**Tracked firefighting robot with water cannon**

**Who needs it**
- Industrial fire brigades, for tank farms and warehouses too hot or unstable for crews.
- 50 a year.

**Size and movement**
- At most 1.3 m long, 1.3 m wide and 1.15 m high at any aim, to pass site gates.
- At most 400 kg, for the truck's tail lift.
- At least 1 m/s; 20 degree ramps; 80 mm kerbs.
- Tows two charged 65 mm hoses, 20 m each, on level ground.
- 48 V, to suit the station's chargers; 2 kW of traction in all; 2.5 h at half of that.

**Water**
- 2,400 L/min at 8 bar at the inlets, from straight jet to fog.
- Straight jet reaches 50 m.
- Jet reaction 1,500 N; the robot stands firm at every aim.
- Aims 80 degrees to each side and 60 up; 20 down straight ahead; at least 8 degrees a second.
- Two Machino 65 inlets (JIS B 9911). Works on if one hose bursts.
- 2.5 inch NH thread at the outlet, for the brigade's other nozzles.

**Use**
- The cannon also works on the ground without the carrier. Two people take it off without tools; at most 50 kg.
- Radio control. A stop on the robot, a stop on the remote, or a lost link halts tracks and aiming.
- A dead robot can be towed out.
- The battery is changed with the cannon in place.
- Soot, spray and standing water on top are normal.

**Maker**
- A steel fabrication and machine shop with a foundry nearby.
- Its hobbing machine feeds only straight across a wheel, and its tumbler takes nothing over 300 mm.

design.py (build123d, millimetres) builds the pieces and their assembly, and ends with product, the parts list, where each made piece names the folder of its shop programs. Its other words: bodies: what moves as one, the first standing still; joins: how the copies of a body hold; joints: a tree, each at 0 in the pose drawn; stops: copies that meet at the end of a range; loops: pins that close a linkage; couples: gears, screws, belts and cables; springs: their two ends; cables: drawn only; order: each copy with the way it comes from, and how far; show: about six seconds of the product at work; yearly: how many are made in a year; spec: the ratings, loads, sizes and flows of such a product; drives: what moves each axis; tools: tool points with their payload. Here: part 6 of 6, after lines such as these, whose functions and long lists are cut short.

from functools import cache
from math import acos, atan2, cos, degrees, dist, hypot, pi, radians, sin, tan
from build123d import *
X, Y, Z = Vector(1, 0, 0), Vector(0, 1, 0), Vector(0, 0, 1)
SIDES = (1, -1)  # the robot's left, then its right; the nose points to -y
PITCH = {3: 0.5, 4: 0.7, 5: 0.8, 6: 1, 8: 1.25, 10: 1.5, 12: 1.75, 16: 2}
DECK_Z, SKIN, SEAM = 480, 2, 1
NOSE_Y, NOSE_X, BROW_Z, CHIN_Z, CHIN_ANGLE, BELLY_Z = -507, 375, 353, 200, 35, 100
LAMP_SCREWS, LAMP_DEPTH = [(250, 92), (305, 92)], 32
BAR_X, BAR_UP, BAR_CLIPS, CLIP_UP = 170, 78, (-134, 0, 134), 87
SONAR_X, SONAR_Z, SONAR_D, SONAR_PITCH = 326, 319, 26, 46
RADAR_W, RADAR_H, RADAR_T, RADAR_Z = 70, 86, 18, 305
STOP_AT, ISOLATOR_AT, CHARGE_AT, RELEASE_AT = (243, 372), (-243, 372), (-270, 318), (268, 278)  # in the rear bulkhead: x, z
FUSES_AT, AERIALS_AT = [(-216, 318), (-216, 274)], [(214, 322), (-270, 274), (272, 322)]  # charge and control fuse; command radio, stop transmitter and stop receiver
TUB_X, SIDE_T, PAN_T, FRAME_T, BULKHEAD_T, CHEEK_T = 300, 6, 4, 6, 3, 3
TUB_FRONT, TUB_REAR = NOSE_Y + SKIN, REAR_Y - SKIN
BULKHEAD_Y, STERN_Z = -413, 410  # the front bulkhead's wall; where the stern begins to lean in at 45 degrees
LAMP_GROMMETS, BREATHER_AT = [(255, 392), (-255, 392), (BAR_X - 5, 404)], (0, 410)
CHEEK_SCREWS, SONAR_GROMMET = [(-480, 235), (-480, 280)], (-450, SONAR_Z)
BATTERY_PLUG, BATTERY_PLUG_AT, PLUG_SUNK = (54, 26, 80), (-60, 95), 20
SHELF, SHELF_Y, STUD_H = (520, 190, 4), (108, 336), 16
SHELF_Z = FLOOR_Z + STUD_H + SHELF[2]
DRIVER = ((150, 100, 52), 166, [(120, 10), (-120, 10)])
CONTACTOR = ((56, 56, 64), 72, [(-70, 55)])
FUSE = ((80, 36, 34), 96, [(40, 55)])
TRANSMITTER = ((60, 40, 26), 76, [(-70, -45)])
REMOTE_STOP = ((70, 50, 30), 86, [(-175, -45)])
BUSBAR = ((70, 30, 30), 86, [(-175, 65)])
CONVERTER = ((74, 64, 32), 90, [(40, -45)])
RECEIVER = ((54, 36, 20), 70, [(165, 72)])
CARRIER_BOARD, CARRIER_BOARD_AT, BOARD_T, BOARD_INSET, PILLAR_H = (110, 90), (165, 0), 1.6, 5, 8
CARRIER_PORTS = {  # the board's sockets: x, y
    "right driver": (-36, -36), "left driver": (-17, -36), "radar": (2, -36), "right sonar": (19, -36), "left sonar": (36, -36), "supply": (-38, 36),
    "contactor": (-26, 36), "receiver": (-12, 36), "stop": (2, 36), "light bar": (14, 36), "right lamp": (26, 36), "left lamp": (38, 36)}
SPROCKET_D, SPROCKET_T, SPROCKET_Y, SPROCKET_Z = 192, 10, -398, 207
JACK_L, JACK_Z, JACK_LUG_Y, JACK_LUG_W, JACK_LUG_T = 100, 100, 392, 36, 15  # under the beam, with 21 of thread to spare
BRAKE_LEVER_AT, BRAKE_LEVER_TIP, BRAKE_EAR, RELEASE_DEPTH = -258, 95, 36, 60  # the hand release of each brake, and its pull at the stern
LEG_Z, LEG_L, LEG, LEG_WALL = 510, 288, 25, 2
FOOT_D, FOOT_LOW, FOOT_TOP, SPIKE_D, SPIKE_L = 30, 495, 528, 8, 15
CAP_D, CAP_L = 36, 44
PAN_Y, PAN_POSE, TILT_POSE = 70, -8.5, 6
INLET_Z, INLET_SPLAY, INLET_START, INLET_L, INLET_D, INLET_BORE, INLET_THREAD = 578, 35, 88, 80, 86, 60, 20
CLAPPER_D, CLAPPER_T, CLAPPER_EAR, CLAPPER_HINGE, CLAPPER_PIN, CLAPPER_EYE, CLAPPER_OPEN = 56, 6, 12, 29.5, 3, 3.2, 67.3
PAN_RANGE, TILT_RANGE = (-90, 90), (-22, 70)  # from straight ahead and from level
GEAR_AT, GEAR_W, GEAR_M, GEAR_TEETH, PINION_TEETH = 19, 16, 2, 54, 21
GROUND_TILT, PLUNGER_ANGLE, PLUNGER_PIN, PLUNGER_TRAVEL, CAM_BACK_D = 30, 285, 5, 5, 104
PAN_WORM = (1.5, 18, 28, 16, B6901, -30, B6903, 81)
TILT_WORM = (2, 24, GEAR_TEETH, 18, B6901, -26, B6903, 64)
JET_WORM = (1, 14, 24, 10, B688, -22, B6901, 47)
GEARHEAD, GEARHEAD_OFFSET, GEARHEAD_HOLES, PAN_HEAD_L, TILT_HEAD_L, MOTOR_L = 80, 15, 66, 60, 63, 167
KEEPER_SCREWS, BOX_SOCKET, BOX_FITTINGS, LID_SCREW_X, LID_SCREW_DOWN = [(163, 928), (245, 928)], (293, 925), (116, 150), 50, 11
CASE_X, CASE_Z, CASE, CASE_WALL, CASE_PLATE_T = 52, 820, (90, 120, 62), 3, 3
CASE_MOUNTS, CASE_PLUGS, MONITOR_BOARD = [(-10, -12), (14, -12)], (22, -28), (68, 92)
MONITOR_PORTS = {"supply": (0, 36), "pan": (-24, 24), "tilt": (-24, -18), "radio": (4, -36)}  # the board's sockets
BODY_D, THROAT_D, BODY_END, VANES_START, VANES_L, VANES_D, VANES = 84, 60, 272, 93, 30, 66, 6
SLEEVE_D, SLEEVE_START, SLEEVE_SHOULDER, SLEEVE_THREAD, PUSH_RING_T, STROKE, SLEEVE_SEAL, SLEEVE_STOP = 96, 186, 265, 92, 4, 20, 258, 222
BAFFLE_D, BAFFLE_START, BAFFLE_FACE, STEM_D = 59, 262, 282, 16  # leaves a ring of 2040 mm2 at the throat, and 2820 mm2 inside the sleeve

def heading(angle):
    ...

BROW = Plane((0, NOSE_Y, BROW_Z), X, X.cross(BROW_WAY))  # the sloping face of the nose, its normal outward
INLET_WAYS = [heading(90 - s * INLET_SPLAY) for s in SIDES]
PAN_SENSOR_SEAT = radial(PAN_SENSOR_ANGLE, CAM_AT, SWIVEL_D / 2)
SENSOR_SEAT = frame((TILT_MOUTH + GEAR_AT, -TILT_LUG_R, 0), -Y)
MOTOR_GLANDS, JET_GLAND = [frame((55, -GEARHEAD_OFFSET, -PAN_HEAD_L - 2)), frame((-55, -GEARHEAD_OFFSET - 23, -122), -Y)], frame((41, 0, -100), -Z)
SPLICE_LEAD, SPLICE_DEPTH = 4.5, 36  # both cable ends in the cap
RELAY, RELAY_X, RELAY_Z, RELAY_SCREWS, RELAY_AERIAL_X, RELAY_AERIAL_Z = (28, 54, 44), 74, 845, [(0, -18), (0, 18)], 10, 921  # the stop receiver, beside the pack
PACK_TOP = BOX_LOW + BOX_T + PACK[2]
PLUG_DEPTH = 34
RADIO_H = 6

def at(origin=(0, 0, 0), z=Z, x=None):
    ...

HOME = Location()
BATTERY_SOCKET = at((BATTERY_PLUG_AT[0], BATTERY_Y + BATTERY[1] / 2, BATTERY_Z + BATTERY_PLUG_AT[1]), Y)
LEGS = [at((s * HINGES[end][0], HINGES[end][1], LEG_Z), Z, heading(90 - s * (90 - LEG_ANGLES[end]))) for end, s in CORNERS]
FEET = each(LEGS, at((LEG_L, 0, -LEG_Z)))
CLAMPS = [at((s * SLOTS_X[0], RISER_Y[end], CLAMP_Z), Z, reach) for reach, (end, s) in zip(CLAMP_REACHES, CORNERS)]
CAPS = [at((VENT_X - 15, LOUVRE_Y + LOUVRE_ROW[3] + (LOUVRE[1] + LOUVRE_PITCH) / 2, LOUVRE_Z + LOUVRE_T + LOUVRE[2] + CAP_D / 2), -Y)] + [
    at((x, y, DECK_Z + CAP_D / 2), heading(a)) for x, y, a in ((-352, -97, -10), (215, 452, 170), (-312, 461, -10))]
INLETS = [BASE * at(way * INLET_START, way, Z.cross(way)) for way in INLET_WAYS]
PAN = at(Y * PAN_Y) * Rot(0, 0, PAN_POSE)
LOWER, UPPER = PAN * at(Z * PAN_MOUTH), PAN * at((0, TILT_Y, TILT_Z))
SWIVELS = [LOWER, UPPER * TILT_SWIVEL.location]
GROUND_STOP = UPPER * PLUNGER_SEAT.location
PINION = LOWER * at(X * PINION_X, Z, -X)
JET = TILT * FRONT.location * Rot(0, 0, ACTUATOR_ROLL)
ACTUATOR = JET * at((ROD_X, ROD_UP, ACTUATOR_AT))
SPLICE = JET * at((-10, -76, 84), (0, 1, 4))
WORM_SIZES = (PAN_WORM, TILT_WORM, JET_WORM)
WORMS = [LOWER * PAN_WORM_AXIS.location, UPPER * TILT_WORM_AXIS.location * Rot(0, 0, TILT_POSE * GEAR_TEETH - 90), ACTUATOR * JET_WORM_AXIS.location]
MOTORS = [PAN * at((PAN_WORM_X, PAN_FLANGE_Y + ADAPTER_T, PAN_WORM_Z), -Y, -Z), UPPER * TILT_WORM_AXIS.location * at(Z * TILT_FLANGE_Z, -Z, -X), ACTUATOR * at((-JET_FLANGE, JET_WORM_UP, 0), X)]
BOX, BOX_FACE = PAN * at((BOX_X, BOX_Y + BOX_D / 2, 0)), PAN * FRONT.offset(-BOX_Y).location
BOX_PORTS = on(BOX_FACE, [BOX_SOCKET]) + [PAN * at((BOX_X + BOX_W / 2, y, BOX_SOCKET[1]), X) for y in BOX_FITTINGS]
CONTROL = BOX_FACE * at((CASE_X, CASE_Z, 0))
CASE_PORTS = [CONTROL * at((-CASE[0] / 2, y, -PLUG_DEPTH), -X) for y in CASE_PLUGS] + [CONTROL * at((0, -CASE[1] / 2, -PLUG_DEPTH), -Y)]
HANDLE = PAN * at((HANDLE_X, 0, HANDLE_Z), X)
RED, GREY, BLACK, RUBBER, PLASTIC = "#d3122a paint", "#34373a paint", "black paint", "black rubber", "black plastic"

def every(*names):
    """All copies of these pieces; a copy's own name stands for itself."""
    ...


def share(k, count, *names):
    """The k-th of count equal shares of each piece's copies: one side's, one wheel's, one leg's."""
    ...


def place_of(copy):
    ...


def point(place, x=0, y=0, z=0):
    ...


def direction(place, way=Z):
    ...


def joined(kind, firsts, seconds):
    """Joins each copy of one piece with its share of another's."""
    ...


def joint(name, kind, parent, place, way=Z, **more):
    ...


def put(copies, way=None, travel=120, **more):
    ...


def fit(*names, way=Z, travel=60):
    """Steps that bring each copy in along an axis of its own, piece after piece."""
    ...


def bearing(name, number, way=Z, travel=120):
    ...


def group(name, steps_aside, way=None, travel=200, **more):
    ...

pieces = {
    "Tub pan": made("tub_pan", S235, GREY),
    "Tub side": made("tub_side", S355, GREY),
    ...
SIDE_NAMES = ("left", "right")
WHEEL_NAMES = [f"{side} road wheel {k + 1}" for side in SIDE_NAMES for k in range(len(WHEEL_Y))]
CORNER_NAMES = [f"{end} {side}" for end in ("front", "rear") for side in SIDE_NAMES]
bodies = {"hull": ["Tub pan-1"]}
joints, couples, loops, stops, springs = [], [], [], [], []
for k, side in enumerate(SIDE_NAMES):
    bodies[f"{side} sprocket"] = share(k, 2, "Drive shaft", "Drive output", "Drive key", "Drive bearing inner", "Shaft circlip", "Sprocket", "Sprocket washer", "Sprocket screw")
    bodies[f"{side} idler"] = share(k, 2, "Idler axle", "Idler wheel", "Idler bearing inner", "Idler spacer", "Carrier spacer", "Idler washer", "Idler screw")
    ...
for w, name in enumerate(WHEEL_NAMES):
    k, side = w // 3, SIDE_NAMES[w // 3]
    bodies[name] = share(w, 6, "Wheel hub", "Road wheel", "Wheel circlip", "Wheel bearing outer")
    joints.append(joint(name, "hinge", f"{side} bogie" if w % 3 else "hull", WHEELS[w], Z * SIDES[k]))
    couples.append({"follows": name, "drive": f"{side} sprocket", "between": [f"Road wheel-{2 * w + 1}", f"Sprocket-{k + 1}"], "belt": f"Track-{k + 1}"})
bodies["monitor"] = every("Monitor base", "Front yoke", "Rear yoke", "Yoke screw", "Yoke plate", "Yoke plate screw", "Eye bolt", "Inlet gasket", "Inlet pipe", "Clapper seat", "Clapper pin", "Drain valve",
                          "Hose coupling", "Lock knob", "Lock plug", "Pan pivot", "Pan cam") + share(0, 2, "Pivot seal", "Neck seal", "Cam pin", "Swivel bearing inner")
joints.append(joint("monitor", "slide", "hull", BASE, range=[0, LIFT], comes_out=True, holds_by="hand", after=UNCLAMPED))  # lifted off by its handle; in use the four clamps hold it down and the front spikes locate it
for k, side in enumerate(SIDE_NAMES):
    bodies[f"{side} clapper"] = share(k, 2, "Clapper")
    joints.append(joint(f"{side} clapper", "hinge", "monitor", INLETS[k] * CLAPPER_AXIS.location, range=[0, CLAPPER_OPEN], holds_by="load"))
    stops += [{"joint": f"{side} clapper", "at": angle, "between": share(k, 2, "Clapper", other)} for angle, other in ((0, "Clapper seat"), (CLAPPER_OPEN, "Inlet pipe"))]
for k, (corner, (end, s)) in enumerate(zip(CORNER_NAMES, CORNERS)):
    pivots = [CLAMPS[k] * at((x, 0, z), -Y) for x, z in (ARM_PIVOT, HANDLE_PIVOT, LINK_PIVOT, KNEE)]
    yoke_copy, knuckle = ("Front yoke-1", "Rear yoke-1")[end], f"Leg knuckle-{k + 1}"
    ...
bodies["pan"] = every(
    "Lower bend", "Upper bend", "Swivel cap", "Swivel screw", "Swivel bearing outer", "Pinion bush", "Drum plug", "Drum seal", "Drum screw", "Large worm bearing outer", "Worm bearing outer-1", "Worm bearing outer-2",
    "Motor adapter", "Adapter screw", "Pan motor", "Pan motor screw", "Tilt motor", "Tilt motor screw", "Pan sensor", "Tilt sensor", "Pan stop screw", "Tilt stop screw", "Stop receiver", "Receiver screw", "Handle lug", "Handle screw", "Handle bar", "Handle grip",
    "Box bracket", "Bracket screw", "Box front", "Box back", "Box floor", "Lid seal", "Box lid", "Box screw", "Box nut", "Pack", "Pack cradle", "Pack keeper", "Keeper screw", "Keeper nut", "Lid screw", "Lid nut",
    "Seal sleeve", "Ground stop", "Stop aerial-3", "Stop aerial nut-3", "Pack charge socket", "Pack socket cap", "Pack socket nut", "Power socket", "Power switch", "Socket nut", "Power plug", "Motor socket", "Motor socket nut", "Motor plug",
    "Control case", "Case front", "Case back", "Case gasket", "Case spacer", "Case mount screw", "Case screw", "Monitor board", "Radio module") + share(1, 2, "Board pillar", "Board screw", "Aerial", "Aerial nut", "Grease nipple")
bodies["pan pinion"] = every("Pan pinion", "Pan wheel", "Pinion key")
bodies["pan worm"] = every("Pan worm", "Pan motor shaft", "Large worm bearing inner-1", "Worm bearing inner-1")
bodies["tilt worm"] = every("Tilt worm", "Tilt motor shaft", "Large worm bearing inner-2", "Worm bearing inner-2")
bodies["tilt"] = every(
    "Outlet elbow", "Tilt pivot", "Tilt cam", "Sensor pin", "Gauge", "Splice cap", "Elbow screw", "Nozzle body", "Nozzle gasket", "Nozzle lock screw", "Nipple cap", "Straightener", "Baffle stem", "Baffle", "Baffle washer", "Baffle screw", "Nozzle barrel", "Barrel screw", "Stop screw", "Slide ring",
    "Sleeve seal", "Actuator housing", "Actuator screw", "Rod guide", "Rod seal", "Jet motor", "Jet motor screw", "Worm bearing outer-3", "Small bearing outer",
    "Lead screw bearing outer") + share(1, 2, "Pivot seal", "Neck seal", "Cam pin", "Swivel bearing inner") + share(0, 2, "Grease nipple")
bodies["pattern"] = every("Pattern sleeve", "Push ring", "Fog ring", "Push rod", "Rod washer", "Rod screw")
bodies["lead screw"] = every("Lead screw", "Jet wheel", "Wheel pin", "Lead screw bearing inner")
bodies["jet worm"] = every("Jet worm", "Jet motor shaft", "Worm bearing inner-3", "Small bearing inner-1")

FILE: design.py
joints += [joint("pan", "hinge", "monitor", LOWER, range=[end - PAN_POSE for end in PAN_RANGE]), joint("pan pinion", "hinge", "pan", PINION), joint("pan worm", "hinge", "pan", WORMS[0]),
           joint("tilt", "hinge", "pan", SWIVELS[1], -Z, range=[end - TILT_POSE for end in TILT_RANGE]), joint("tilt worm", "hinge", "pan", WORMS[1]),
           joint("pattern", "slide", "tilt", JET * at(Z * SLEEVE_SEAL), range=[0, STROKE]), joint("lead screw", "hinge", "tilt", ACTUATOR), joint("jet worm", "hinge", "tilt", WORMS[2])]
bodies["ground stop"] = every("Ground stop pin")
joints.append(joint("ground stop", "slide", "pan", GROUND_STOP, -Z, range=[0, PLUNGER_TRAVEL], after={"tilt": GROUND_TILT + 1 - TILT_POSE}, holds_by=every("Ground stop pin", "Ground stop")))
stops += [{"joint": "pattern", "at": end, "between": ["Pattern sleeve-1", "Stop screw-1"]} for end in (0, STROKE)]
stops += [{"joint": axis.lower(), "at": end - pose, "between": [f"{axis} cam-1", f"{axis} stop screw-1"]} for axis, limits, pose in (("Pan", PAN_RANGE, PAN_POSE), ("Tilt", TILT_RANGE, TILT_POSE)) for end in limits]
couples += [{"follows": "pan pinion", "drive": "pan", "ratio": GEAR_TEETH / PINION_TEETH, "between": ["Pan pinion-1", "Pan pivot-1"]},
            {"follows": "pan worm", "drive": "pan pinion", "ratio": PAN_WORM[2], "between": ["Pan worm-1", "Pan wheel-1"]},
            {"follows": "tilt worm", "drive": "tilt", "ratio": TILT_WORM[2], "between": ["Tilt worm-1", "Tilt pivot-1"]},
            {"follows": "lead screw", "drive": "pattern", "ratio": -360 / PITCH[12], "between": ["Lead screw-1", "Push rod-1"]},
            {"follows": "jet worm", "drive": "lead screw", "ratio": -JET_WORM[2], "between": ["Jet worm-1", "Jet wheel-1"]}]

# Steel is MIG welded; the two bends and the battery box are TIG welded and dressed.
WELDS = [("Tub pan", "Tub side"), ("Tub side-1", "Cross bar"), ("Tub side-2", "Cross bar"), ("Top frame", "Tub side"), ("Tub pan", "Rail pedestal"), ("Door frame", "Rear bulkhead"), ("Door frame", "Tub pan"), ("Tub pan", "Floor stud"), ("Tub pan", "Ballast plate"),
         ("Hatch sill", "Cross bar"), ("Hatch sill", "Tub side"), *[(bulkhead, other) for bulkhead in ("Front bulkhead", "Rear bulkhead") for other in ("Tub pan", "Tub side", "Hatch sill")],
         ("Track beam", "Front outrigger"), ("Track beam", "Rear outrigger"), ("Track beam", "Bogie sleeve"), ("Track beam", "Jack lug"), ("Front outrigger", "Outer fork"), ("Front outrigger", "Inner fork"),
         ("Front outrigger", every("Outrigger flange")[::2]), ("Rear outrigger", every("Outrigger flange")[1::2]), ("Outer bogie plate", "Bogie stop"), ("Inner bogie plate", "Bogie stop"), ("Riser plate", "Riser tube"),
         ("Leg knuckle", "Leg tube"), ("Leg tube", "Leg foot"), ("Lower bend", "Upper bend"), ("Box front", "Box back"), ("Box front", "Box floor"), ("Box back", "Box floor")]
PIVOTS = every("Pan pivot", "Tilt pivot")
PRESS_FITS = [("Drive bearing outer", "Drive housing"), ("Drive bearing inner", "Drive shaft"), ("Shaft seal", "Drive housing"), ("Road wheel", "Wheel hub"),
              ("Wheel bearing outer", "Wheel hub"), ("Idler bearing outer", "Idler carrier"), ("Bogie bush", "Bogie sleeve"), ("Pinion bush", ["Lower bend-1", "Drum plug-1"]),
              ("Swivel bearing inner", PIVOTS), ("Cam pin", PIVOTS), ("Cam pin", every("Pan cam", "Tilt cam")), ("Clapper pin", "Clapper seat"),
              ("Leg pin", "Leg knuckle"), ("Lock peg", "Lock pin"), ("Wheel pin", "Lead screw"), ("Sensor pin", "Tilt pivot"), ("Handle bar", "Handle lug"), ("Handle grip", "Handle bar"),
              ("Cheek nut", ["Left cheek-1", "Right cheek-1"]), ("Keeper nut", "Pack keeper"), ("Lid nut", ["Box front-1", "Box back-1"]),
              # The small bearings are a light push fit, shut in between shoulders
              ("Large worm bearing inner", ["Pan worm-1", "Tilt worm-1"]), ("Worm bearing inner", ["Pan worm-1", "Tilt worm-1", "Jet worm-1"]), ("Small bearing inner", "Jet worm"), ("Lead screw bearing inner", "Lead screw"),
              # O-rings are stretched into their grooves, caps over their nipples, and grommets buttoned into their holes
              ("Pivot seal", PIVOTS), ("Neck seal", PIVOTS), ("Sleeve seal", "Nozzle body"), ("Drum seal", "Drum plug"), ("Nipple cap", share(0, 2, "Grease nipple")), ("Grommet", "Tub side"), ("Lamp grommet", "Front bulkhead"),
              # The plugs are pushed on and held by their contact springs or screwed collars
              ("Battery plug", "Battery"), ("Motor plug", "Motor socket"), ("Power plug", "Power socket")]
# Every screw that is tapped into metal gets medium threadlocker, which also seals it; only those that turn or that are left untightened are listed
THREADLOCKED = [("Sprocket screw", "Drive shaft"), ("Idler screw", "Idler axle"), ("Bogie screw", "Bogie pin"), ("Pan stop screw", "Lower bend"), ("Tilt stop screw", "Upper bend")]
# Drive housings, outrigger flanges, motor flanges and the boxes' seats are bedded in flange sealant; bearings are sealed (2RS) and gears run in grease. None of this is drawn
GLUED = [("Seal sleeve", every("Lower bend", "Upper bend")), ("Clapper seat", "Inlet pipe"), ("Pack cradle", "Box floor"), ("Lid seal", "Box lid"), ("Hatch gasket", "Hatch sill"), ("Door gasket", "Door frame"), ("Door spacer", "Door frame"), ("Case gasket", ["Case front-1", "Case back-1"])]
joins = [j for kind, pairs in (("weld", WELDS), ("press", PRESS_FITS), ("glue", THREADLOCKED + GLUED)) for pair in pairs for j in joined(kind, *pair)]
joins += joined("rests", "Spike cap", ["Louvre-1", "Right cover-1", "Deck-1", "Deck-1"]) + joined("solder", "Radio module", "Monitor board") + joined("snap", "Leg circlip", "Leg pin")


def wheel_steps(w, way):
    """A pair of road wheels is pressed onto its hub, held between the plates, and the axle pushed through."""
    own = lambda *names: share(w, 6, *names)
    pair = [put(own("Wheel hub")), *fit(*own("Road wheel", "Wheel circlip")), bearing("Wheel bearing", 2 * w + 2), *fit(*own("Hub spacer"), travel=130), bearing("Wheel bearing", 2 * w + 1)]
    return [*group(WHEEL_NAMES[w], pair, way), put(own("Axle spacer"), way), *fit(*own("Wheel axle"), way=-Z, travel=200), *fit(*own("Axle washer", "Axle nut"))]


def side_steps(k):
    own, side, out = lambda *names: share(k, 2, *names), SIDE_NAMES[k], X * SIDES[k]
    shaft = [put(own("Drive housing")), bearing("Drive bearing", 2 * k + 1), bearing("Drive bearing", 2 * k + 2), *fit(*own("Drive shaft", "Shaft seal"), travel=220),
             *fit(*own("Shaft circlip"), way=-Z, travel=80), *fit(*own("Drive key"))]
    outer_wheel, inner_wheel = (share(2 * k + n, 4, "Idler wheel", "Idler washer", "Idler screw") for n in (0, 1))
    idler = [put(own("Idler carrier")), bearing("Idler bearing", 2 * k + 2), *fit(*own("Carrier spacer")), bearing("Idler bearing", 2 * k + 1),
             *fit(*own("Idler axle", "Idler spacer"), *inner_wheel, travel=100)]
    frame_steps = [put(own("Front outrigger")), put(own("Inner fork"), -out), put(own("Outer fork"), out), put(own("Track beam"), Y), put(own("Rear outrigger"), -out), put(own("Outrigger flange"), -out),
                   put(own("Bogie sleeve"), out), put(own("Jack lug"), -Z), *fit(*own("Bogie bush", "Bogie pin"), travel=160),
                   *group(f"{side} bogie", [put(own("Outer bogie plate")), put(own("Bogie stop"), -out), put(own("Inner bogie plate"), -out)], -Z), *fit(*own("Bogie washer", "Bogie screw")),
                   *group(f"{side} idler", idler, Y), *fit(*own("Carrier washer", "Carrier screw", "Jack nut", "Jack screw"), travel=JACK_L),
                   *[step for w in range(3 * k, 3 * k + 3) for step in wheel_steps(w, -Z)]]
    return [put(own("Drive motor", "Drive output"), path=[list(-out * 30), [0, 200, 0], list(-out * 30), [0, 0, 400]]), *group(f"{side} drive shaft", shaft, out), *fit(*own("Drive screw"), travel=140),
            *fit(*own("Sprocket", "Sprocket washer", "Sprocket screw")),
            *group(f"{side} track frame", frame_steps, -Z), *[put(share(2 * k + end, 4, "Flange screw"), path=[list(-out * 35), [0, 0, 100], list(-out * 30 + Vector(0, -50 * end, 100)), [0, 0, 250]]) for end in (0, 1)],
            # With the idler slid home and its outer wheel off, the track is hooked over sprocket and road wheels and swung onto the inner wheel; no lug has to cross the idler. It is tensioned last.
            put(own("Track"), in_place="wound"), *fit(*outer_wheel)]


def leg_steps(k):
    own = lambda *names: share(k, 4, *names)
    leg = [put(own("Leg knuckle")), *fit(*own("Leg tube", "Leg foot"), way=X), *fit(*own("Spike", "Lock spring", "Lock pin"), way=-Z, travel=90), *fit(*own("Lock peg"))]
    return [*group(f"{CORNER_NAMES[k]} leg", leg, direction(LEGS[k], X)), *fit(*own("Leg pin")), *fit(*own("Leg circlip"), way=-Z, travel=10)]


def inlet_steps(k):
    own, side, out = lambda *names: share(k, 2, *names), SIDE_NAMES[k], INLET_WAYS[k]
    valve = [put(own("Clapper seat")), put(own("Clapper"), -out, 30), *fit(*own("Clapper pin"))]
    return [*fit(*own("Inlet gasket")), *group(f"{side} inlet", [put(own("Inlet pipe")), *group(f"{side} valve", valve, -out, 110)], out, 60), *fit(*own("Hose coupling"))]


def riser_steps(k):
    own = lambda *names: share(k, 4, *names)
    return [*group(f"{CORNER_NAMES[k]} riser", [put(own("Riser plate")), put(own("Riser tube"), Z)], Z, 80), *fit(*own("Riser washer", "Riser screw"), travel=30)]


def screwed_in(k, name):
    """A worm is screwed through its wheel."""
    return put(name, direction(WORMS[k]), 160, lead=pi * WORM_SIZES[k][0], at=point(WORMS[k]))


def swivel_steps(k, name):
    out = direction(SWIVELS[k], -Z)
    pivot_steps = [put(name), *(fit("Sensor pin") if name == "Tilt pivot" else []), put(("Pan cam", "Tilt cam")[k], out, 70), put(share(k, 2, "Cam pin"), out, 70),
                   bearing("Swivel bearing", 2 * k + 1), bearing("Swivel bearing", 2 * k + 2), *fit(f"Pivot seal-{k + 1}")]
    return [put(f"Seal sleeve-{k + 1}", out, 80), *group(name.lower(), pivot_steps, out, 110), put(f"Swivel cap-{k + 1}", out, 60), *fit(*share(k, 2, "Swivel screw"), ("Pan stop screw", "Tilt stop screw")[k], f"Grease nipple-{k + 3}"), put(f"Neck seal-{k + 1}", out, 30)]


FORWARD, PAN_BACK = direction(JET), direction(PAN, Y)
tub_steps = [put("Tub pan"), *fit("Ballast plate", "Floor stud", "Rail pedestal", "Front bulkhead", "Rear bulkhead", "Door frame", travel=400), *group("sill", [put("Hatch sill"), put("Cross bar", -Z)], Z),
             put("Tub side-1", X, 260), put("Tub side-2", -X, 260), put("Top frame", Z), *fit("Grommet", "Lamp grommet", "Breather"), put("Breather nut", path=[[0, 40, 0], [0, 170, -90], [0, 0, 250]])]
electric_steps = [
    *group("driver shelf", [put("Driver shelf"), *fit("Motor driver", *every("Unit screw")[:4])], path=[[0, 0, 170], [0, -72, 0], [0, 0, 230]]),
    *group("control shelf", [put("Control shelf"), *fit("Contactor", "Fuse", "Stop transmitter", "Converter", "Receiver", "Remote stop receiver", "Minus busbar", *every("Unit screw")[4:], *share(0, 2, "Board pillar"), "Carrier board", *share(0, 2, "Board screw"), travel=80)],
           path=[[0, 0, 170], [0, -66, 0], [0, 0, 230]]),
    put("Shelf screw", path=[[0, 0, 150], [0, -30, 0], [0, 0, 250]]), *fit("Stop button", "Isolator", "Charge socket", "Charge fuse", "Control fuse", "Brake release", "Aerial-1", "Stop aerial-1", "Stop aerial-2", travel=70),
    *[put([nut for nut in every("Switch nut", "Aerial nut-1", "Stop aerial nut-1", "Stop aerial nut-2") if s * place_of(nut).position.X > 0], path=[[0, -260, 0], [-40 * s, 0, 0], [0, 0, 250]]) for s in SIDES],
    *[put(f"Battery rail-{k + 1}", path=[[0, 0, 60], [-100 * s, 0, 0], [0, 900, 0]]) for k, s in enumerate(SIDES)], *fit(*every("Pedestal screw")[:4], *share(0, 2, "Battery strap", "Strap screw"), travel=300),
    *[put(screw, path=[[0, 0, 50], [-100 * s, 0, 0], [0, 300, 0]]) for screw, s in zip(every("Pedestal screw")[4:], SIDES)],
    put("Battery", Y, 850), put("Battery strap-2", path=[[0, 0, 10], [0, 50, 0], [0, 0, 125], [0, -50, 0], [0, 0, 200]]), *fit(*share(1, 2, "Strap screw"), travel=300),
    *fit("Battery plug", "Door gasket", "Door spacer", "Service door", "Door screw", "Hatch gasket", "Hatch spacer", "Hatch", "Hatch screw")]
panel_steps = [
    *[step for k, name in enumerate(("Left cheek", "Right cheek")) for step in group(name.lower(), [put(name), *fit(*share(k, 2, "Cheek nut"), travel=20)], -Y)],
    *fit("Cheek screw", travel=30), put("Sonar", path=[[0, 12, 0], [0, 0, 90], [0, -100, 0]]),
    *[step for k, side in enumerate(SIDE_NAMES) for step in group(f"{side} rail", [put(f"Deck rail-{2 * k + 1}"), put(share(k, 4, "Slot nut"), -Y, 250), put(share(k + 2, 4, "Slot nut"), Y, 200)], Z)],
    *fit("Deck rail-2", "Rail screw", "Louvre spacer", "Louvre", "Louvre screw", "Cover post"), *fit("Left cover", "Right cover", "Radar seal", travel=160),
    *group("nose", [put("Lamp surround"), *fit("Left headlamp", "Right headlamp", way=-Z), *fit("Lamp screw", "Light bar", "Light bar screw"), put("Nose panel", BROW.z_dir), *fit("Visor screw")], -Y),
    *fit("Sonar bezel", "Sonar screw", "Radar", "Radar screw"), put("Rear panel", Y),
    *fit("Nose screw", "Rear screw", "Deck", "Deck screw", "Cover screw", travel=160)]
base_steps = [put("Monitor base"), *fit("Eye bolt", "Drain valve"), *fit("Front yoke", "Rear yoke", way=-Z), *fit("Yoke screw", "Yoke plate", "Yoke plate screw"),
              *[step for k in range(4) for step in leg_steps(k)], *inlet_steps(0), *inlet_steps(1)]
screw_steps = [put("Lead screw"), bearing("Lead screw bearing", 2, -Z), *fit("Jet wheel", way=-Z), *fit("Wheel pin"), bearing("Lead screw bearing", 1, -Z)]
body_steps = [put("Nozzle body"), *fit("Straightener", "Nozzle gasket", way=-Z, travel=80), *fit("Baffle stem", "Baffle", "Baffle washer", "Baffle screw", travel=200)]
nozzle_steps = [
    *group("nozzle body", body_steps, FORWARD), *fit("Nozzle lock screw", travel=20),
    *fit("Nozzle barrel", "Barrel screw", *share(0, 2, "Grease nipple"), "Slide ring-1", "Sleeve seal", "Slide ring-2", "Pattern sleeve", travel=200),
    *fit("Stop screw"), *fit("Actuator housing", way=Y), *fit("Actuator screw"), bearing("Small bearing", 1), *group("lead screw", screw_steps, FORWARD),
    *group("rod guide", [put("Rod guide"), *fit("Rod seal", travel=10)], FORWARD, 160), *fit("Push rod", travel=160),
    screwed_in(2, "Jet worm"), bearing("Worm bearing", 3), put(["Jet motor", "Jet motor shaft"], direction(WORMS[2])), *fit("Jet motor screw", "Push ring", "Fog ring", "Rod washer", "Rod screw", travel=130)]
box_steps = [put("Box front"), put("Box back", PAN_BACK), put("Box floor", -Z), put("Pack cradle", Z, 180), put("Stop receiver", Z, 180),
             *fit("Receiver screw", "Stop aerial-3", "Stop aerial nut-3", "Lid nut", "Power socket-1", "Socket nut-1", "Pack charge socket", "Power switch", "Pack socket nut", "Socket nut-2", "Pack socket cap", travel=25)]
case_steps = [put("Case front"), *fit(*share(0, 2, "Case gasket", "Case spacer")), *fit("Control case", way=-Z), *fit(*every("Case screw")[:4], *share(1, 2, "Board pillar"))]

turret_steps = [
    put("Lower bend"), put("Upper bend", direction(PAN, X)), bearing("Worm bearing", 1, travel=200), bearing("Worm bearing", 2, travel=200), *swivel_steps(0, "Pan pivot"), *swivel_steps(1, "Tilt pivot"),
    *fit("Pinion bush-1", travel=200), *group("pinion", [put("Pan pinion"), *fit("Pinion key", "Pan wheel")], Z), *group("drum plug", [put("Drum plug"), *fit("Pinion bush-2"), *fit("Drum seal", way=-Z)], Z), *fit("Drum screw"),
    *[step for k, name in enumerate(("Pan worm", "Tilt worm")) for step in (screwed_in(k, name), bearing("Large worm bearing", k + 1))],
    *fit("Pan sensor", travel=30), put(["Ground stop", "Ground stop pin"], direction(GROUND_STOP), 20), *fit("Motor adapter", way=-Z), *fit("Adapter screw"), put(["Pan motor", "Pan motor shaft"], PAN_BACK), put(["Tilt motor", "Tilt motor shaft"], Z), *fit("Pan motor screw", "Tilt motor screw", "Tilt sensor", travel=180),
    *group("handle", [put("Handle lug"), *fit("Handle bar", way=-Z, travel=150), *fit("Handle grip", travel=130)], Z), *fit("Handle screw"),
    *group("control case", case_steps, PAN_BACK), *fit("Case mount screw", travel=70), *group("monitor board", [put("Monitor board"), *fit("Radio module")], PAN_BACK),
    *fit(*share(1, 2, "Board screw"), "Motor socket", "Power socket-2", travel=70), *fit("Motor socket nut", "Socket nut-3", travel=15),
    *group("case back", [put("Case back"), *fit("Aerial-2", "Aerial nut-2", *share(1, 2, "Case gasket", "Case spacer"))], PAN_BACK), *fit(*every("Case screw")[4:], "Motor plug", "Power plug-2"),
    put("Box bracket", PAN_BACK), *fit("Bracket screw"), *group("battery box", box_steps, PAN_BACK), *fit("Box screw", "Box nut", travel=20),
    *fit("Pack", travel=180), *group("keeper", [put("Pack keeper"), *fit("Keeper nut")], path=[list(Vector(PAN_BACK) * 5), [0, 0, 100]]), *fit("Keeper screw", travel=30),
    *group("lid", [put("Box lid"), put("Lid seal", -Z)], Z), *fit("Lid screw", "Power plug-1", travel=30)]
outlet_steps = [put("Outlet elbow", direction(PAN, -X)), *fit("Elbow screw", travel=25), *nozzle_steps, *fit("Gauge"), *fit("Nipple cap", travel=12), put("Splice cap", -Z, 30)]
order = [*tub_steps, *side_steps(0), *side_steps(1), *electric_steps, *panel_steps,
         *[step for k in range(4) for step in riser_steps(k)], *group("monitor", [*base_steps, *group("turret", turret_steps, Z), *fit("Lock knob", "Lock plug", travel=40), *outlet_steps], Z),
         *[put(share(k, 4, "Clamp base", "Clamp arm", "Clamp handle", "Clamp link", "Clamp grip", "Clamp spindle", "Clamp pad"), Z) for k in range(4)], *fit("Clamp screw"),
         *[put(share(k, 4, "Clamp nut"), path=[[0, 0, -15], direction(clamp, -X * 80)]) for k, clamp in enumerate(CLAMPS)], put("Spike cap", Z)]

def run(body, place, *points):
    """Points of a cable on one body, given in a place's coordinates."""
    return [(body, (place * Pos(*p)).position) for p in points]


def cable(d, finish, stations):
    return {"d": d, "finish": finish, "through": [[body, [round(v, 2) for v in p], [round(v, 3) for v in way.normalized()]] for body, p, way in stations]}


def hung(d, points, finish=RUBBER):
    """A cable that hangs in a free curve through its points."""
    ways = [(b - a).normalized() for (_, a), (_, b) in zip(points, points[1:])]
    return cable(d, finish, [(body, p, before + after) for (body, p), before, after in zip(points, ways[:1] + ways, ways + ways[-1:])])


def laid(d, finish, *corners, body="hull", place=HOME):
    """A cable that is laid straight from corner to corner, and bent there to four diameters where there is room."""
    points = [p for _, p in run(body, place, *corners)]
    legs = [b - a for a, b in zip(points, points[1:])]
    room = [leg.length * (0.95 if k in (0, len(legs) - 1) else 0.48) for k, leg in enumerate(legs)]
    stations = [(body, points[0], legs[0])]
    for k, p in enumerate(points[1:-1]):
        reach = min(4.5 * d * max(1, tan(radians(legs[k].get_angle(legs[k + 1])) / 2)), *room[k:k + 2])
        stations += [(body, p - legs[k].normalized() * reach, legs[k]), (body, p + legs[k + 1].normalized() * reach, legs[k + 1])]
    return cable(d, finish, stations + [(body, points[-1], legs[-1])])


def terminal(shelf, unit_sizes, x=0, y=0, k=0):
    """A point on the top of a unit."""
    size, _, places = unit_sizes
    return Vector(places[k][0] + x, SHELF_Y[shelf] + places[k][1] + y, SHELF_Z + size[2])


def level(p, z):
    return Vector(p.X, p.Y, z)


def rising(p, z):
    return [p, level(p, z)]


def falling(p, z):
    return [level(p, z), p]


def entering(shelf, unit_sizes, x, way, z, k=0):
    """Down from the height z and into the front (-1) or back (1) of a unit."""
    end = level(terminal(shelf, unit_sizes, x, way * unit_sizes[0][1] / 2, k), SHELF_Z + 14)
    return [*falling(end + Y * way * 40, z), end]


def from_board(port, z):
    return rising(Vector(CARRIER_PORTS[port]) + Vector(CARRIER_BOARD_AT) + Vector(0, SHELF_Y[1], SHELF_Z + PILLAR_H + BOARD_T), z)


def forward(port, z, y, x):
    """From the carrier's board under the battery's rail to the left wall of the tub, and along it at the height z."""
    start, out = from_board(port, 178 - CARRIER_PORTS[port][0] / 2)
    return [start, out, (x, out.Y, out.Z), (x, out.Y, z), (x, y, z)]


def over(start, z, *corners):
    """Up from a terminal to the height z, and on through corners (x, y) at that height."""
    return [*rising(start, z), *[(*p, z) for p in corners]]


def bridge(start, end, z, *corners):
    return [*over(start, z, *corners), *falling(end, z)]


def to_stern(start, back, z, y, *corners):
    """From a terminal under the battery's rail, up at y, and into the back of a fitting."""
    return [*over(start, z, *corners, (back.X, y)), (back.X, y, back.Z), back]


def to_brow(port, z, y, k, v, depth):
    """From the carrier's board through the k-th grommet of the front bulkhead to the back of a lamp."""
    (x, height), end = LAMP_GROMMETS[k], BROW.from_local_coords((LAMP_GROMMETS[k][0], v, -depth))
    return [*forward(port, z, y, 270 - 8 * k), (x, BULKHEAD_Y + 35, height), end + BROW.z_dir * (height - end.Z) / BROW.z_dir.Z, end]


def round_nozzle(r, *stations):
    return run("tilt", JET, *[heading(angle) * r + Z * z for angle, z in stations])


PLUS, MINUS, GREY_LEAD = "red plastic", PLASTIC, "grey plastic"
POLES = [(BATTERY_SOCKET * Pos(s * 13, 0, BATTERY_PLUG[2] - PLUG_SUNK)).position for s in SIDES]
ISOLATOR_BACK, STOP_BACK, CHARGE_BACK, RELEASE_BACK = (Vector(x, TUB_REAR - depth, z) for (x, z), depth in ((ISOLATOR_AT, 50), (STOP_AT, 47), (CHARGE_AT, 24), (RELEASE_AT, RELEASE_DEPTH)))
FUSE_BACKS, AERIAL_BACKS = ([Vector(x, TUB_REAR - depth, z) for x, z in places] for places, depth in ((FUSES_AT, 45), (AERIALS_AT, 10)))
BOARD_BACK, SOCKET_Z, RELAY_TOP = -PILLAR_H - BOARD_T, BOX_SOCKET[1], RELAY_Z + RELAY[1] / 2

#   48 V, 120 A peak, 25 mm2 (16 to each driver): battery -> plug -> 125 A fuse -> isolator -> contactor -> two 60 A drivers, and back by the minus busbar. The charge socket (20 A) has its own 30 A fuse.
#     Each track motor has three phases (10 mm2), its Hall sensors and its spring brake on its own driver; without power the brake holds. For towing, a pull knob at the stern lifts both brakes.
#   12 V, 10 A: converter, from behind the isolator through a 5 A fuse -> carrier board -> headlamps, light bar, radar, and the contactor's coil.
#     In series with the coil lie the stop button, the brake release's contact and a relay of the remote stop receiver, which holds only while it hears the stop channel of the operator's remote:
#     each of them cuts both track drives, whatever the controller does.
#     The converter also feeds that receiver and the stop transmitter, which sends on another channel, and only while the button's second contact and the receiver's second relay are closed. Both small fuses are changed from outside, at the stern.
#   5 V, 1 A: regulator on the carrier board -> its controller, both sonars, the receiver and the drivers' command inputs.
#   24 V, 10 A: the monitor's own pack -> switch -> relays of the stop receiver -> socket -> monitor board, which has an 8 A fuse, a bridge for each motor (pan and tilt 2.4 A, jet 1.6 A) and 5 V for encoders and radio.
#     The relays hold only while they hear the transmitter: either stop button, the isolator or a lost link cuts pan, tilt and jet too. For work on the ground the receiver is paired with the remote's stop button, and the ground stop is let in.
#     Lower plug: pan motor and encoder and, through that motor's terminal box, the pan sensor. Upper plug: tilt motor and encoder and, likewise, the tilt sensor and the jet motor. No cable crosses the pan axis.
#     Each bridge reports its current to the controller, which switches a motor off 0.1 s after it meets a stop; so the pattern sleeve ends its stroke. The capped M12 socket leads to the pack's charge port, which gives no current back.
#     After each power-up, and on the operator's command, tilt rises to its level mark or its upper stop, and then pan turns to the edge of its cam. From these zeros the controller keeps 2 degrees from every stop, and the nozzle above -5 degrees unless it points within 15 degrees of straight ahead.
# Leads are tied down along their way and end in lugs or keyed plugs, and the lamps' leads have a plug behind the brow; these aren't drawn
cables = [
    # all but the plug's two leads pass under or beside the battery's way out
    laid(9, PLUS, POLES[0], POLES[0] + Y * 85, (60, 455, 260), *falling(terminal(1, FUSE, 20), 215)),
    laid(9, MINUS, POLES[1], POLES[1] + Y * 115, (POLES[1].X, 500, 205), (-148, 500, 205), *falling(terminal(1, BUSBAR, 27), 205)),
    laid(9, PLUS, *to_stern(terminal(1, FUSE, -20), ISOLATOR_BACK + X * 5, 194, 480, (20, 480))),
    laid(9, PLUS, *to_stern(terminal(1, CONTACTOR, -14, 12), ISOLATOR_BACK - X * 5, 217, 430)),
    *[laid(8, PLUS, *rising(terminal(1, CONTACTOR, 14 + 5 * s, 12 * s), 215), *entering(0, DRIVER, -55 * s, 1, 215, k)) for k, s in enumerate(SIDES)],
    *[laid(8, MINUS, *rising(terminal(1, BUSBAR, x, -6), 200), *entering(0, DRIVER, into, 1, 200, k)) for k, (x, into) in enumerate(((10, -35), (-10, 10)))],
    laid(4, PLUS, CHARGE_BACK + X * 5, CHARGE_BACK + (5, -41, 0), FUSE_BACKS[0] + (-5, -20, 0), FUSE_BACKS[0] - X * 5),
    laid(4, PLUS, *over(terminal(1, FUSE, 35), 180, (75, 510), (-190, 510)), FUSE_BACKS[0] + (5, -27, 0), FUSE_BACKS[0] + X * 5),
    laid(4, MINUS, *to_stern(terminal(1, BUSBAR, -28, 9), CHARGE_BACK - X * 5, 180, 410)),
    laid(3, PLUS, *to_stern(terminal(1, CONTACTOR, -24, -6), FUSE_BACKS[1] - X * 5, 210, 385)),
    laid(3, PLUS, *to_stern(terminal(1, CONVERTER, -12, 20), FUSE_BACKS[1] + X * 5, 172, 352, (28, 352))),
    laid(3, MINUS, *bridge(terminal(1, BUSBAR, -25, -9), terminal(1, CONVERTER, -24, 20), 167, (-200, 344), (16, 344))),
    laid(5, GREY_LEAD, *from_board("supply", 180), *falling(terminal(1, CONVERTER, 25, 20), 180)),
    laid(4, GREY_LEAD, *from_board("contactor", 205), (139, 435, 205), (-70, 435, 205), *falling(terminal(1, CONTACTOR, 0, 18), 205)),
    laid(4, GREY_LEAD, *from_board("receiver", 165), *falling(terminal(1, RECEIVER, -12), 165)),
    laid(3, MINUS, *to_stern(terminal(1, RECEIVER, 15), AERIAL_BACKS[0], 190, 430)),
    laid(3, MINUS, *to_stern(terminal(1, TRANSMITTER, -20, -10), AERIAL_BACKS[1], 165, 470, (-90, 250), (-270, 250))),
    laid(3, MINUS, *over(terminal(1, REMOTE_STOP, 25, -18), 184, (-150, 243), (286, 243), (286, 440)), (286, 440, AERIAL_BACKS[2].Z), AERIAL_BACKS[2] - Y * 50, AERIAL_BACKS[2]),
    # the stop circuit: supply of both radios; coil loop and transmitter's loop to the relays, on to the button, and the coil loop on to the brake release
    laid(4, GREY_LEAD, *bridge(terminal(1, CONVERTER, -24, -10), terminal(1, TRANSMITTER, 20, -10), 172)),
    laid(4, GREY_LEAD, *bridge(terminal(1, CONVERTER, -24), terminal(1, REMOTE_STOP, 25), 176)),
    laid(4, GREY_LEAD, *from_board("stop", 190), (167, 334, 190), (-175, 334, 190), *falling(terminal(1, REMOTE_STOP, 0, 15), 190)),
    laid(4, GREY_LEAD, *bridge(terminal(1, TRANSMITTER, -20, 12), terminal(1, REMOTE_STOP, 25, 12), 170)),
    laid(5, GREY_LEAD, *to_stern(terminal(1, REMOTE_STOP, -20, -15), STOP_BACK - X * 4, 207, 465, (239, 276))),
    laid(4, GREY_LEAD, STOP_BACK + X * 5, STOP_BACK + (5, -30, 0), RELEASE_BACK + (0, -17, 6), RELEASE_BACK + Z * 6),
    laid(5, GREY_LEAD, *from_board("left driver", 170), *entering(0, DRIVER, 20, 1, 170)),
    laid(5, GREY_LEAD, *from_board("right driver", 174), (129, 236, 174), (-85, 236, 174), *entering(0, DRIVER, 35, 1, 174, 1)[1:]),
    *[laid(d, MINUS, (s * (120 + x), SPROCKET_Y + 25, SPROCKET_Z + 65), *falling(Vector(s * (120 + x), -310, 170), SPROCKET_Z + 65), (s * (120 + x), -100, 170), (s * (120 + x), 20, SHELF_Z + 14), entering(0, DRIVER, s * x, -1, 0, k)[-1]) for k, s in enumerate(SIDES)
      for x, d in ((-14, 7), (-4, 7), (6, 7), (16, 6), (26, 5))],  # three phases, Hall sensors, brake
    *[laid(5, MINUS, RELEASE_BACK + (-4 * s, 0, -3), RELEASE_BACK + (-4 * s, -45, -3), (220 - 4 * s, 390, 285), (220 - 4 * s, -225 + 10 * s, 285), ear + Y * (55 + 10 * s), ear)
      for s in SIDES for ear in [Vector(s * (TUB_X + BRAKE_LEVER_AT), SPROCKET_Y + BRAKE_EAR, SPROCKET_Z + BRAKE_LEVER_TIP)]],  # Bowden cables of the brake release
    laid(5, MINUS, *forward("radar", RADAR_Z, -420, 260), (0, -420, RADAR_Z), (0, NOSE_Y + 14, RADAR_Z)),
    *[laid(4, MINUS, *forward(f"{side} sonar", SONAR_Z, SONAR_GROMMET[0], 276 + 6 * s), (s * SONAR_X, *SONAR_GROMMET), (s * SONAR_X, TUB_FRONT + CHEEK_T + 30, SONAR_Z)) for side, s in zip(SIDE_NAMES, SIDES)],
    laid(5, MINUS, *to_brow("left lamp", 368, -330, 0, 66, SKIN + LAMP_DEPTH)),
    laid(5, MINUS, *to_brow("right lamp", 380, -290, 1, 66, SKIN + LAMP_DEPTH)),
    laid(5, MINUS, *to_brow("light bar", 394, -310, 2, BAR_UP, SKIN + 6)),
    # in the monitor's battery box and control case
    *[laid(2, finish, *corners, body="pan", place=BOX) for finish, *corners in (
        (PLUS, (50, 24, PACK_TOP), (50, 24, SOCKET_Z), (68.5, 24, SOCKET_Z)),
        (PLUS, (68.5, 17, SOCKET_Z + 3), (61.5, 17, SOCKET_Z + 3), (61.5, 17, RELAY_TOP)),
        (PLUS, (72, 8, RELAY_TOP), (72, 8, 895), (68, -22, 895), (68, -22, SOCKET_Z + 3), (68, -37.5, SOCKET_Z + 3)),
        (MINUS, (46, 6, PACK_TOP), (46, 6, SOCKET_Z), (64, 6, SOCKET_Z), (64, 6, RELAY_TOP)),
        (MINUS, (RELAY_AERIAL_X, 37.5, RELAY_AERIAL_Z), (RELAY_AERIAL_X, 30, RELAY_AERIAL_Z), (64, 30, RELAY_AERIAL_Z), (64, 30, 902), (RELAY_X, 24, 888), (RELAY_X, 24, RELAY_TOP)),
        (MINUS, (48, -24, PACK_TOP), (48, -24, SOCKET_Z - 2), (74, -24, SOCKET_Z - 2), (74, -37.5, SOCKET_Z - 2)),
        *[(finish, (46, y, PACK_TOP), (46, y, SOCKET_Z - 2), (80.5, y, SOCKET_Z - 2)) for finish, y in ((PLUS, -10), (MINUS, -17))])],
    *[laid(3, GREY_LEAD, (x, -y, BOARD_BACK), (x, -y, -PLUG_DEPTH), end, body="pan", place=CONTROL) for port, end in (
        ("tilt", (10 - CASE[0] / 2, CASE_PLUGS[0], -PLUG_DEPTH)), ("pan", (10 - CASE[0] / 2, CASE_PLUGS[1], -PLUG_DEPTH)), ("supply", (0, 10 - CASE[1] / 2, -PLUG_DEPTH))) for x, y in [MONITOR_PORTS[port]]],
    *[laid(2, MINUS, (x, -y, BOARD_BACK - RADIO_H), (x, -y, -PLUG_DEPTH), (0, 0, -PLUG_DEPTH), (0, 0, 10 - CASE[2] - CASE_PLATE_T), body="pan", place=CONTROL) for x, y in [MONITOR_PORTS["radio"]]],
    # outside: supply, pan motor, tilt motor, jet motor (with a bow of slack for the lowest tilt), both sensors, and the tie at the handle
    hung(7, run("pan", BOX_PORTS[0], Z * 43, Z * 52) + run("pan", PAN, (275, -8, 920), (215, -28, 907), (165, 0, 885), (122, 55, 865), (115, 66, 790), (112, 72, 700), (85, 95, 668)) + run("pan", CASE_PORTS[2], Z * 64, Z * 43)),
    hung(8, run("pan", CASE_PORTS[1], Z * 71, Z * 76) + run("pan", PAN, (-94, 92, 782), (-92, 20, 766), (-85, -50, 745), (-89, -68, 692), (-106, -38, 662), (-120, 30, 660)) + run("pan", MOTORS[0] * MOTOR_GLANDS[0].location, Z * 40, Z * 20)),
    hung(8, run("pan", CASE_PORTS[0], Z * 71, Z * 76) + run("pan", PAN, (-94, 98, 826), (-80, 62, 806), (-49, 40, 822), (-27, 24, 862), (-3, -2, 892), (-36, -42, 878), (-66, -68, 840), (-55, -84, 795), (5, -78, 790), (70, -56, 860), (140, -42, 888))
         + run("pan", MOTORS[1], (-55, 18, -122), (-55, 8, -122))),
    hung(8, run("pan", MOTORS[1] * MOTOR_GLANDS[1].location, Z * 20, Z * 26) + run("pan", PAN, (156, -178, 887), (128, -222, 862), (85, -230, 825), (48, -190, 792))
         + round_nozzle(55, (100, 72), (145, 76), (190, 76)) + round_nozzle(66, (225, 66)) + run("tilt", SPLICE, (-14, 0, -24), (-SPLICE_LEAD, 0, 0), (-SPLICE_LEAD, 0, SPLICE_DEPTH))),
    hung(8, run("tilt", SPLICE, (SPLICE_LEAD, 0, SPLICE_DEPTH), (SPLICE_LEAD, 0, 0), (14, 0, -24)) + round_nozzle(66, (300, 68)) + round_nozzle(55, (335, 86), (10, 96), (45, 98))
         + run("tilt", JET, (-10, 80, 102), (-90, 110, 104), (-165, 125, 105), (-185, 131, 130)) + run("tilt", MOTORS[2] * JET_GLAND.location, Z * 36, Z * 21)),
    hung(5, run("pan", MOTORS[1], (-55, -28, -TILT_HEAD_L - 2), (-55, -28, -45)) + run("pan", PAN, (176, -125, 785), (190, -172, 752), (165, -225, 712), (132, -258, 700)) + run("pan", UPPER * SENSOR_SEAT.location, Z * 24, Z * 10)),
    hung(5, run("pan", LOWER * PAN_SENSOR_SEAT.location, Z * 20.5, Z * 36) + run("pan", PAN, (-56, 150, 662)) + run("pan", MOTORS[0], (52, 22, -86), (52, 8, -86))),
    hung(2.5, run("pan", HANDLE, *[(y, -26, x) for x, y in ((12.5, 0), (11, 12), (-12, 12), (-23, 0), (-12, -12), (11, -12), (12.5, 0))]), PLASTIC),
    # the cords of the spike caps
    *[hung(2, [(f"{corner} leg", start), ("hull", (start + cap.position) / 2 + way * 3 + Z * 8), ("hull", cap.position + Z * CAP_D / 2)]) for corner, foot, cap in zip(CORNER_NAMES, FEET, CAPS)
      for way in [level(cap.position - foot.position, 0).normalized()] for start in [level(foot.position, LEG_Z) + way * FOOT_D / 2]],
]

product = {
    "name": "Tracked firefighting robot with water cannon",
    "yearly": 50,
    "pieces": pieces, "bodies": bodies, "joins": joins, "joints": joints, "couples": couples, "loops": loops, "stops": stops, "springs": springs, "cables": cables, "order": order,
    "drives": [*[{"joint": f"{side} sprocket", "by": share(k, 2, "Drive motor", "Drive output"), "rated": 84, "peak": 207, "speed": 643, "brake": True} for k, side in enumerate(SIDE_NAMES)],
               {"joint": "pan", "by": ["Pan motor-1", "Pan motor shaft-1"], "rated": 55, "peak": 60, "speed": 12, "brake": True},  # these three have no brake: their worms lock themselves
               {"joint": "tilt", "by": ["Tilt motor-1", "Tilt motor shaft-1"], "rated": 65, "peak": 70, "speed": 9, "brake": True},
               {"joint": "pattern", "by": ["Jet motor-1", "Jet motor shaft-1"], "rated": 450, "peak": 700, "speed": 3.9, "brake": True}],
    "tools": [{"on": "Baffle-1", "at": point(JET, z=BAFFLE_FACE), "payload_kg": 1}],  # the water that fills elbow and nozzle; the jet's reaction is among the loads
    "show": [{"move": {"left sprocket": 360, "right sprocket": 360}, "seconds": 2}, {"move": {"pan": 50, "tilt": 50}, "seconds": 1.5}, {"move": {"pattern": STROKE}, "seconds": 0.8},
             {"move": {"pan": -45, "tilt": 20}, "seconds": 1.8}, {"move": {"pan": 0, "tilt": 0, "pattern": 0}, "seconds": 1}],
    "spec": {"grams": 382000, "volts": 48, "watts": 2000, "run_hours": 2.5,
             "loads": [{"on": "Nozzle body-1", "newtons": 1500, "way": direction(JET, -Z)}, *[{"in": copy, "bar": 8} for copy in every("Monitor base", "Lower bend", "Upper bend", "Outlet elbow", "Nozzle body")]],
             # The shut-off valves are at the pump; each inlet's clapper lets the monitor work on the other hose alone.
             "flows": [{"of": "water", "bar": 8, "in": point(inlet, z=INLET_L), "out": point(JET, 36, 0, BODY_END + 3), "open": {f"{side} clapper": CLAPPER_OPEN}, "shut": {f"{side} clapper": 0}}
                       for side, inlet in zip(SIDE_NAMES, INLETS)]},
}
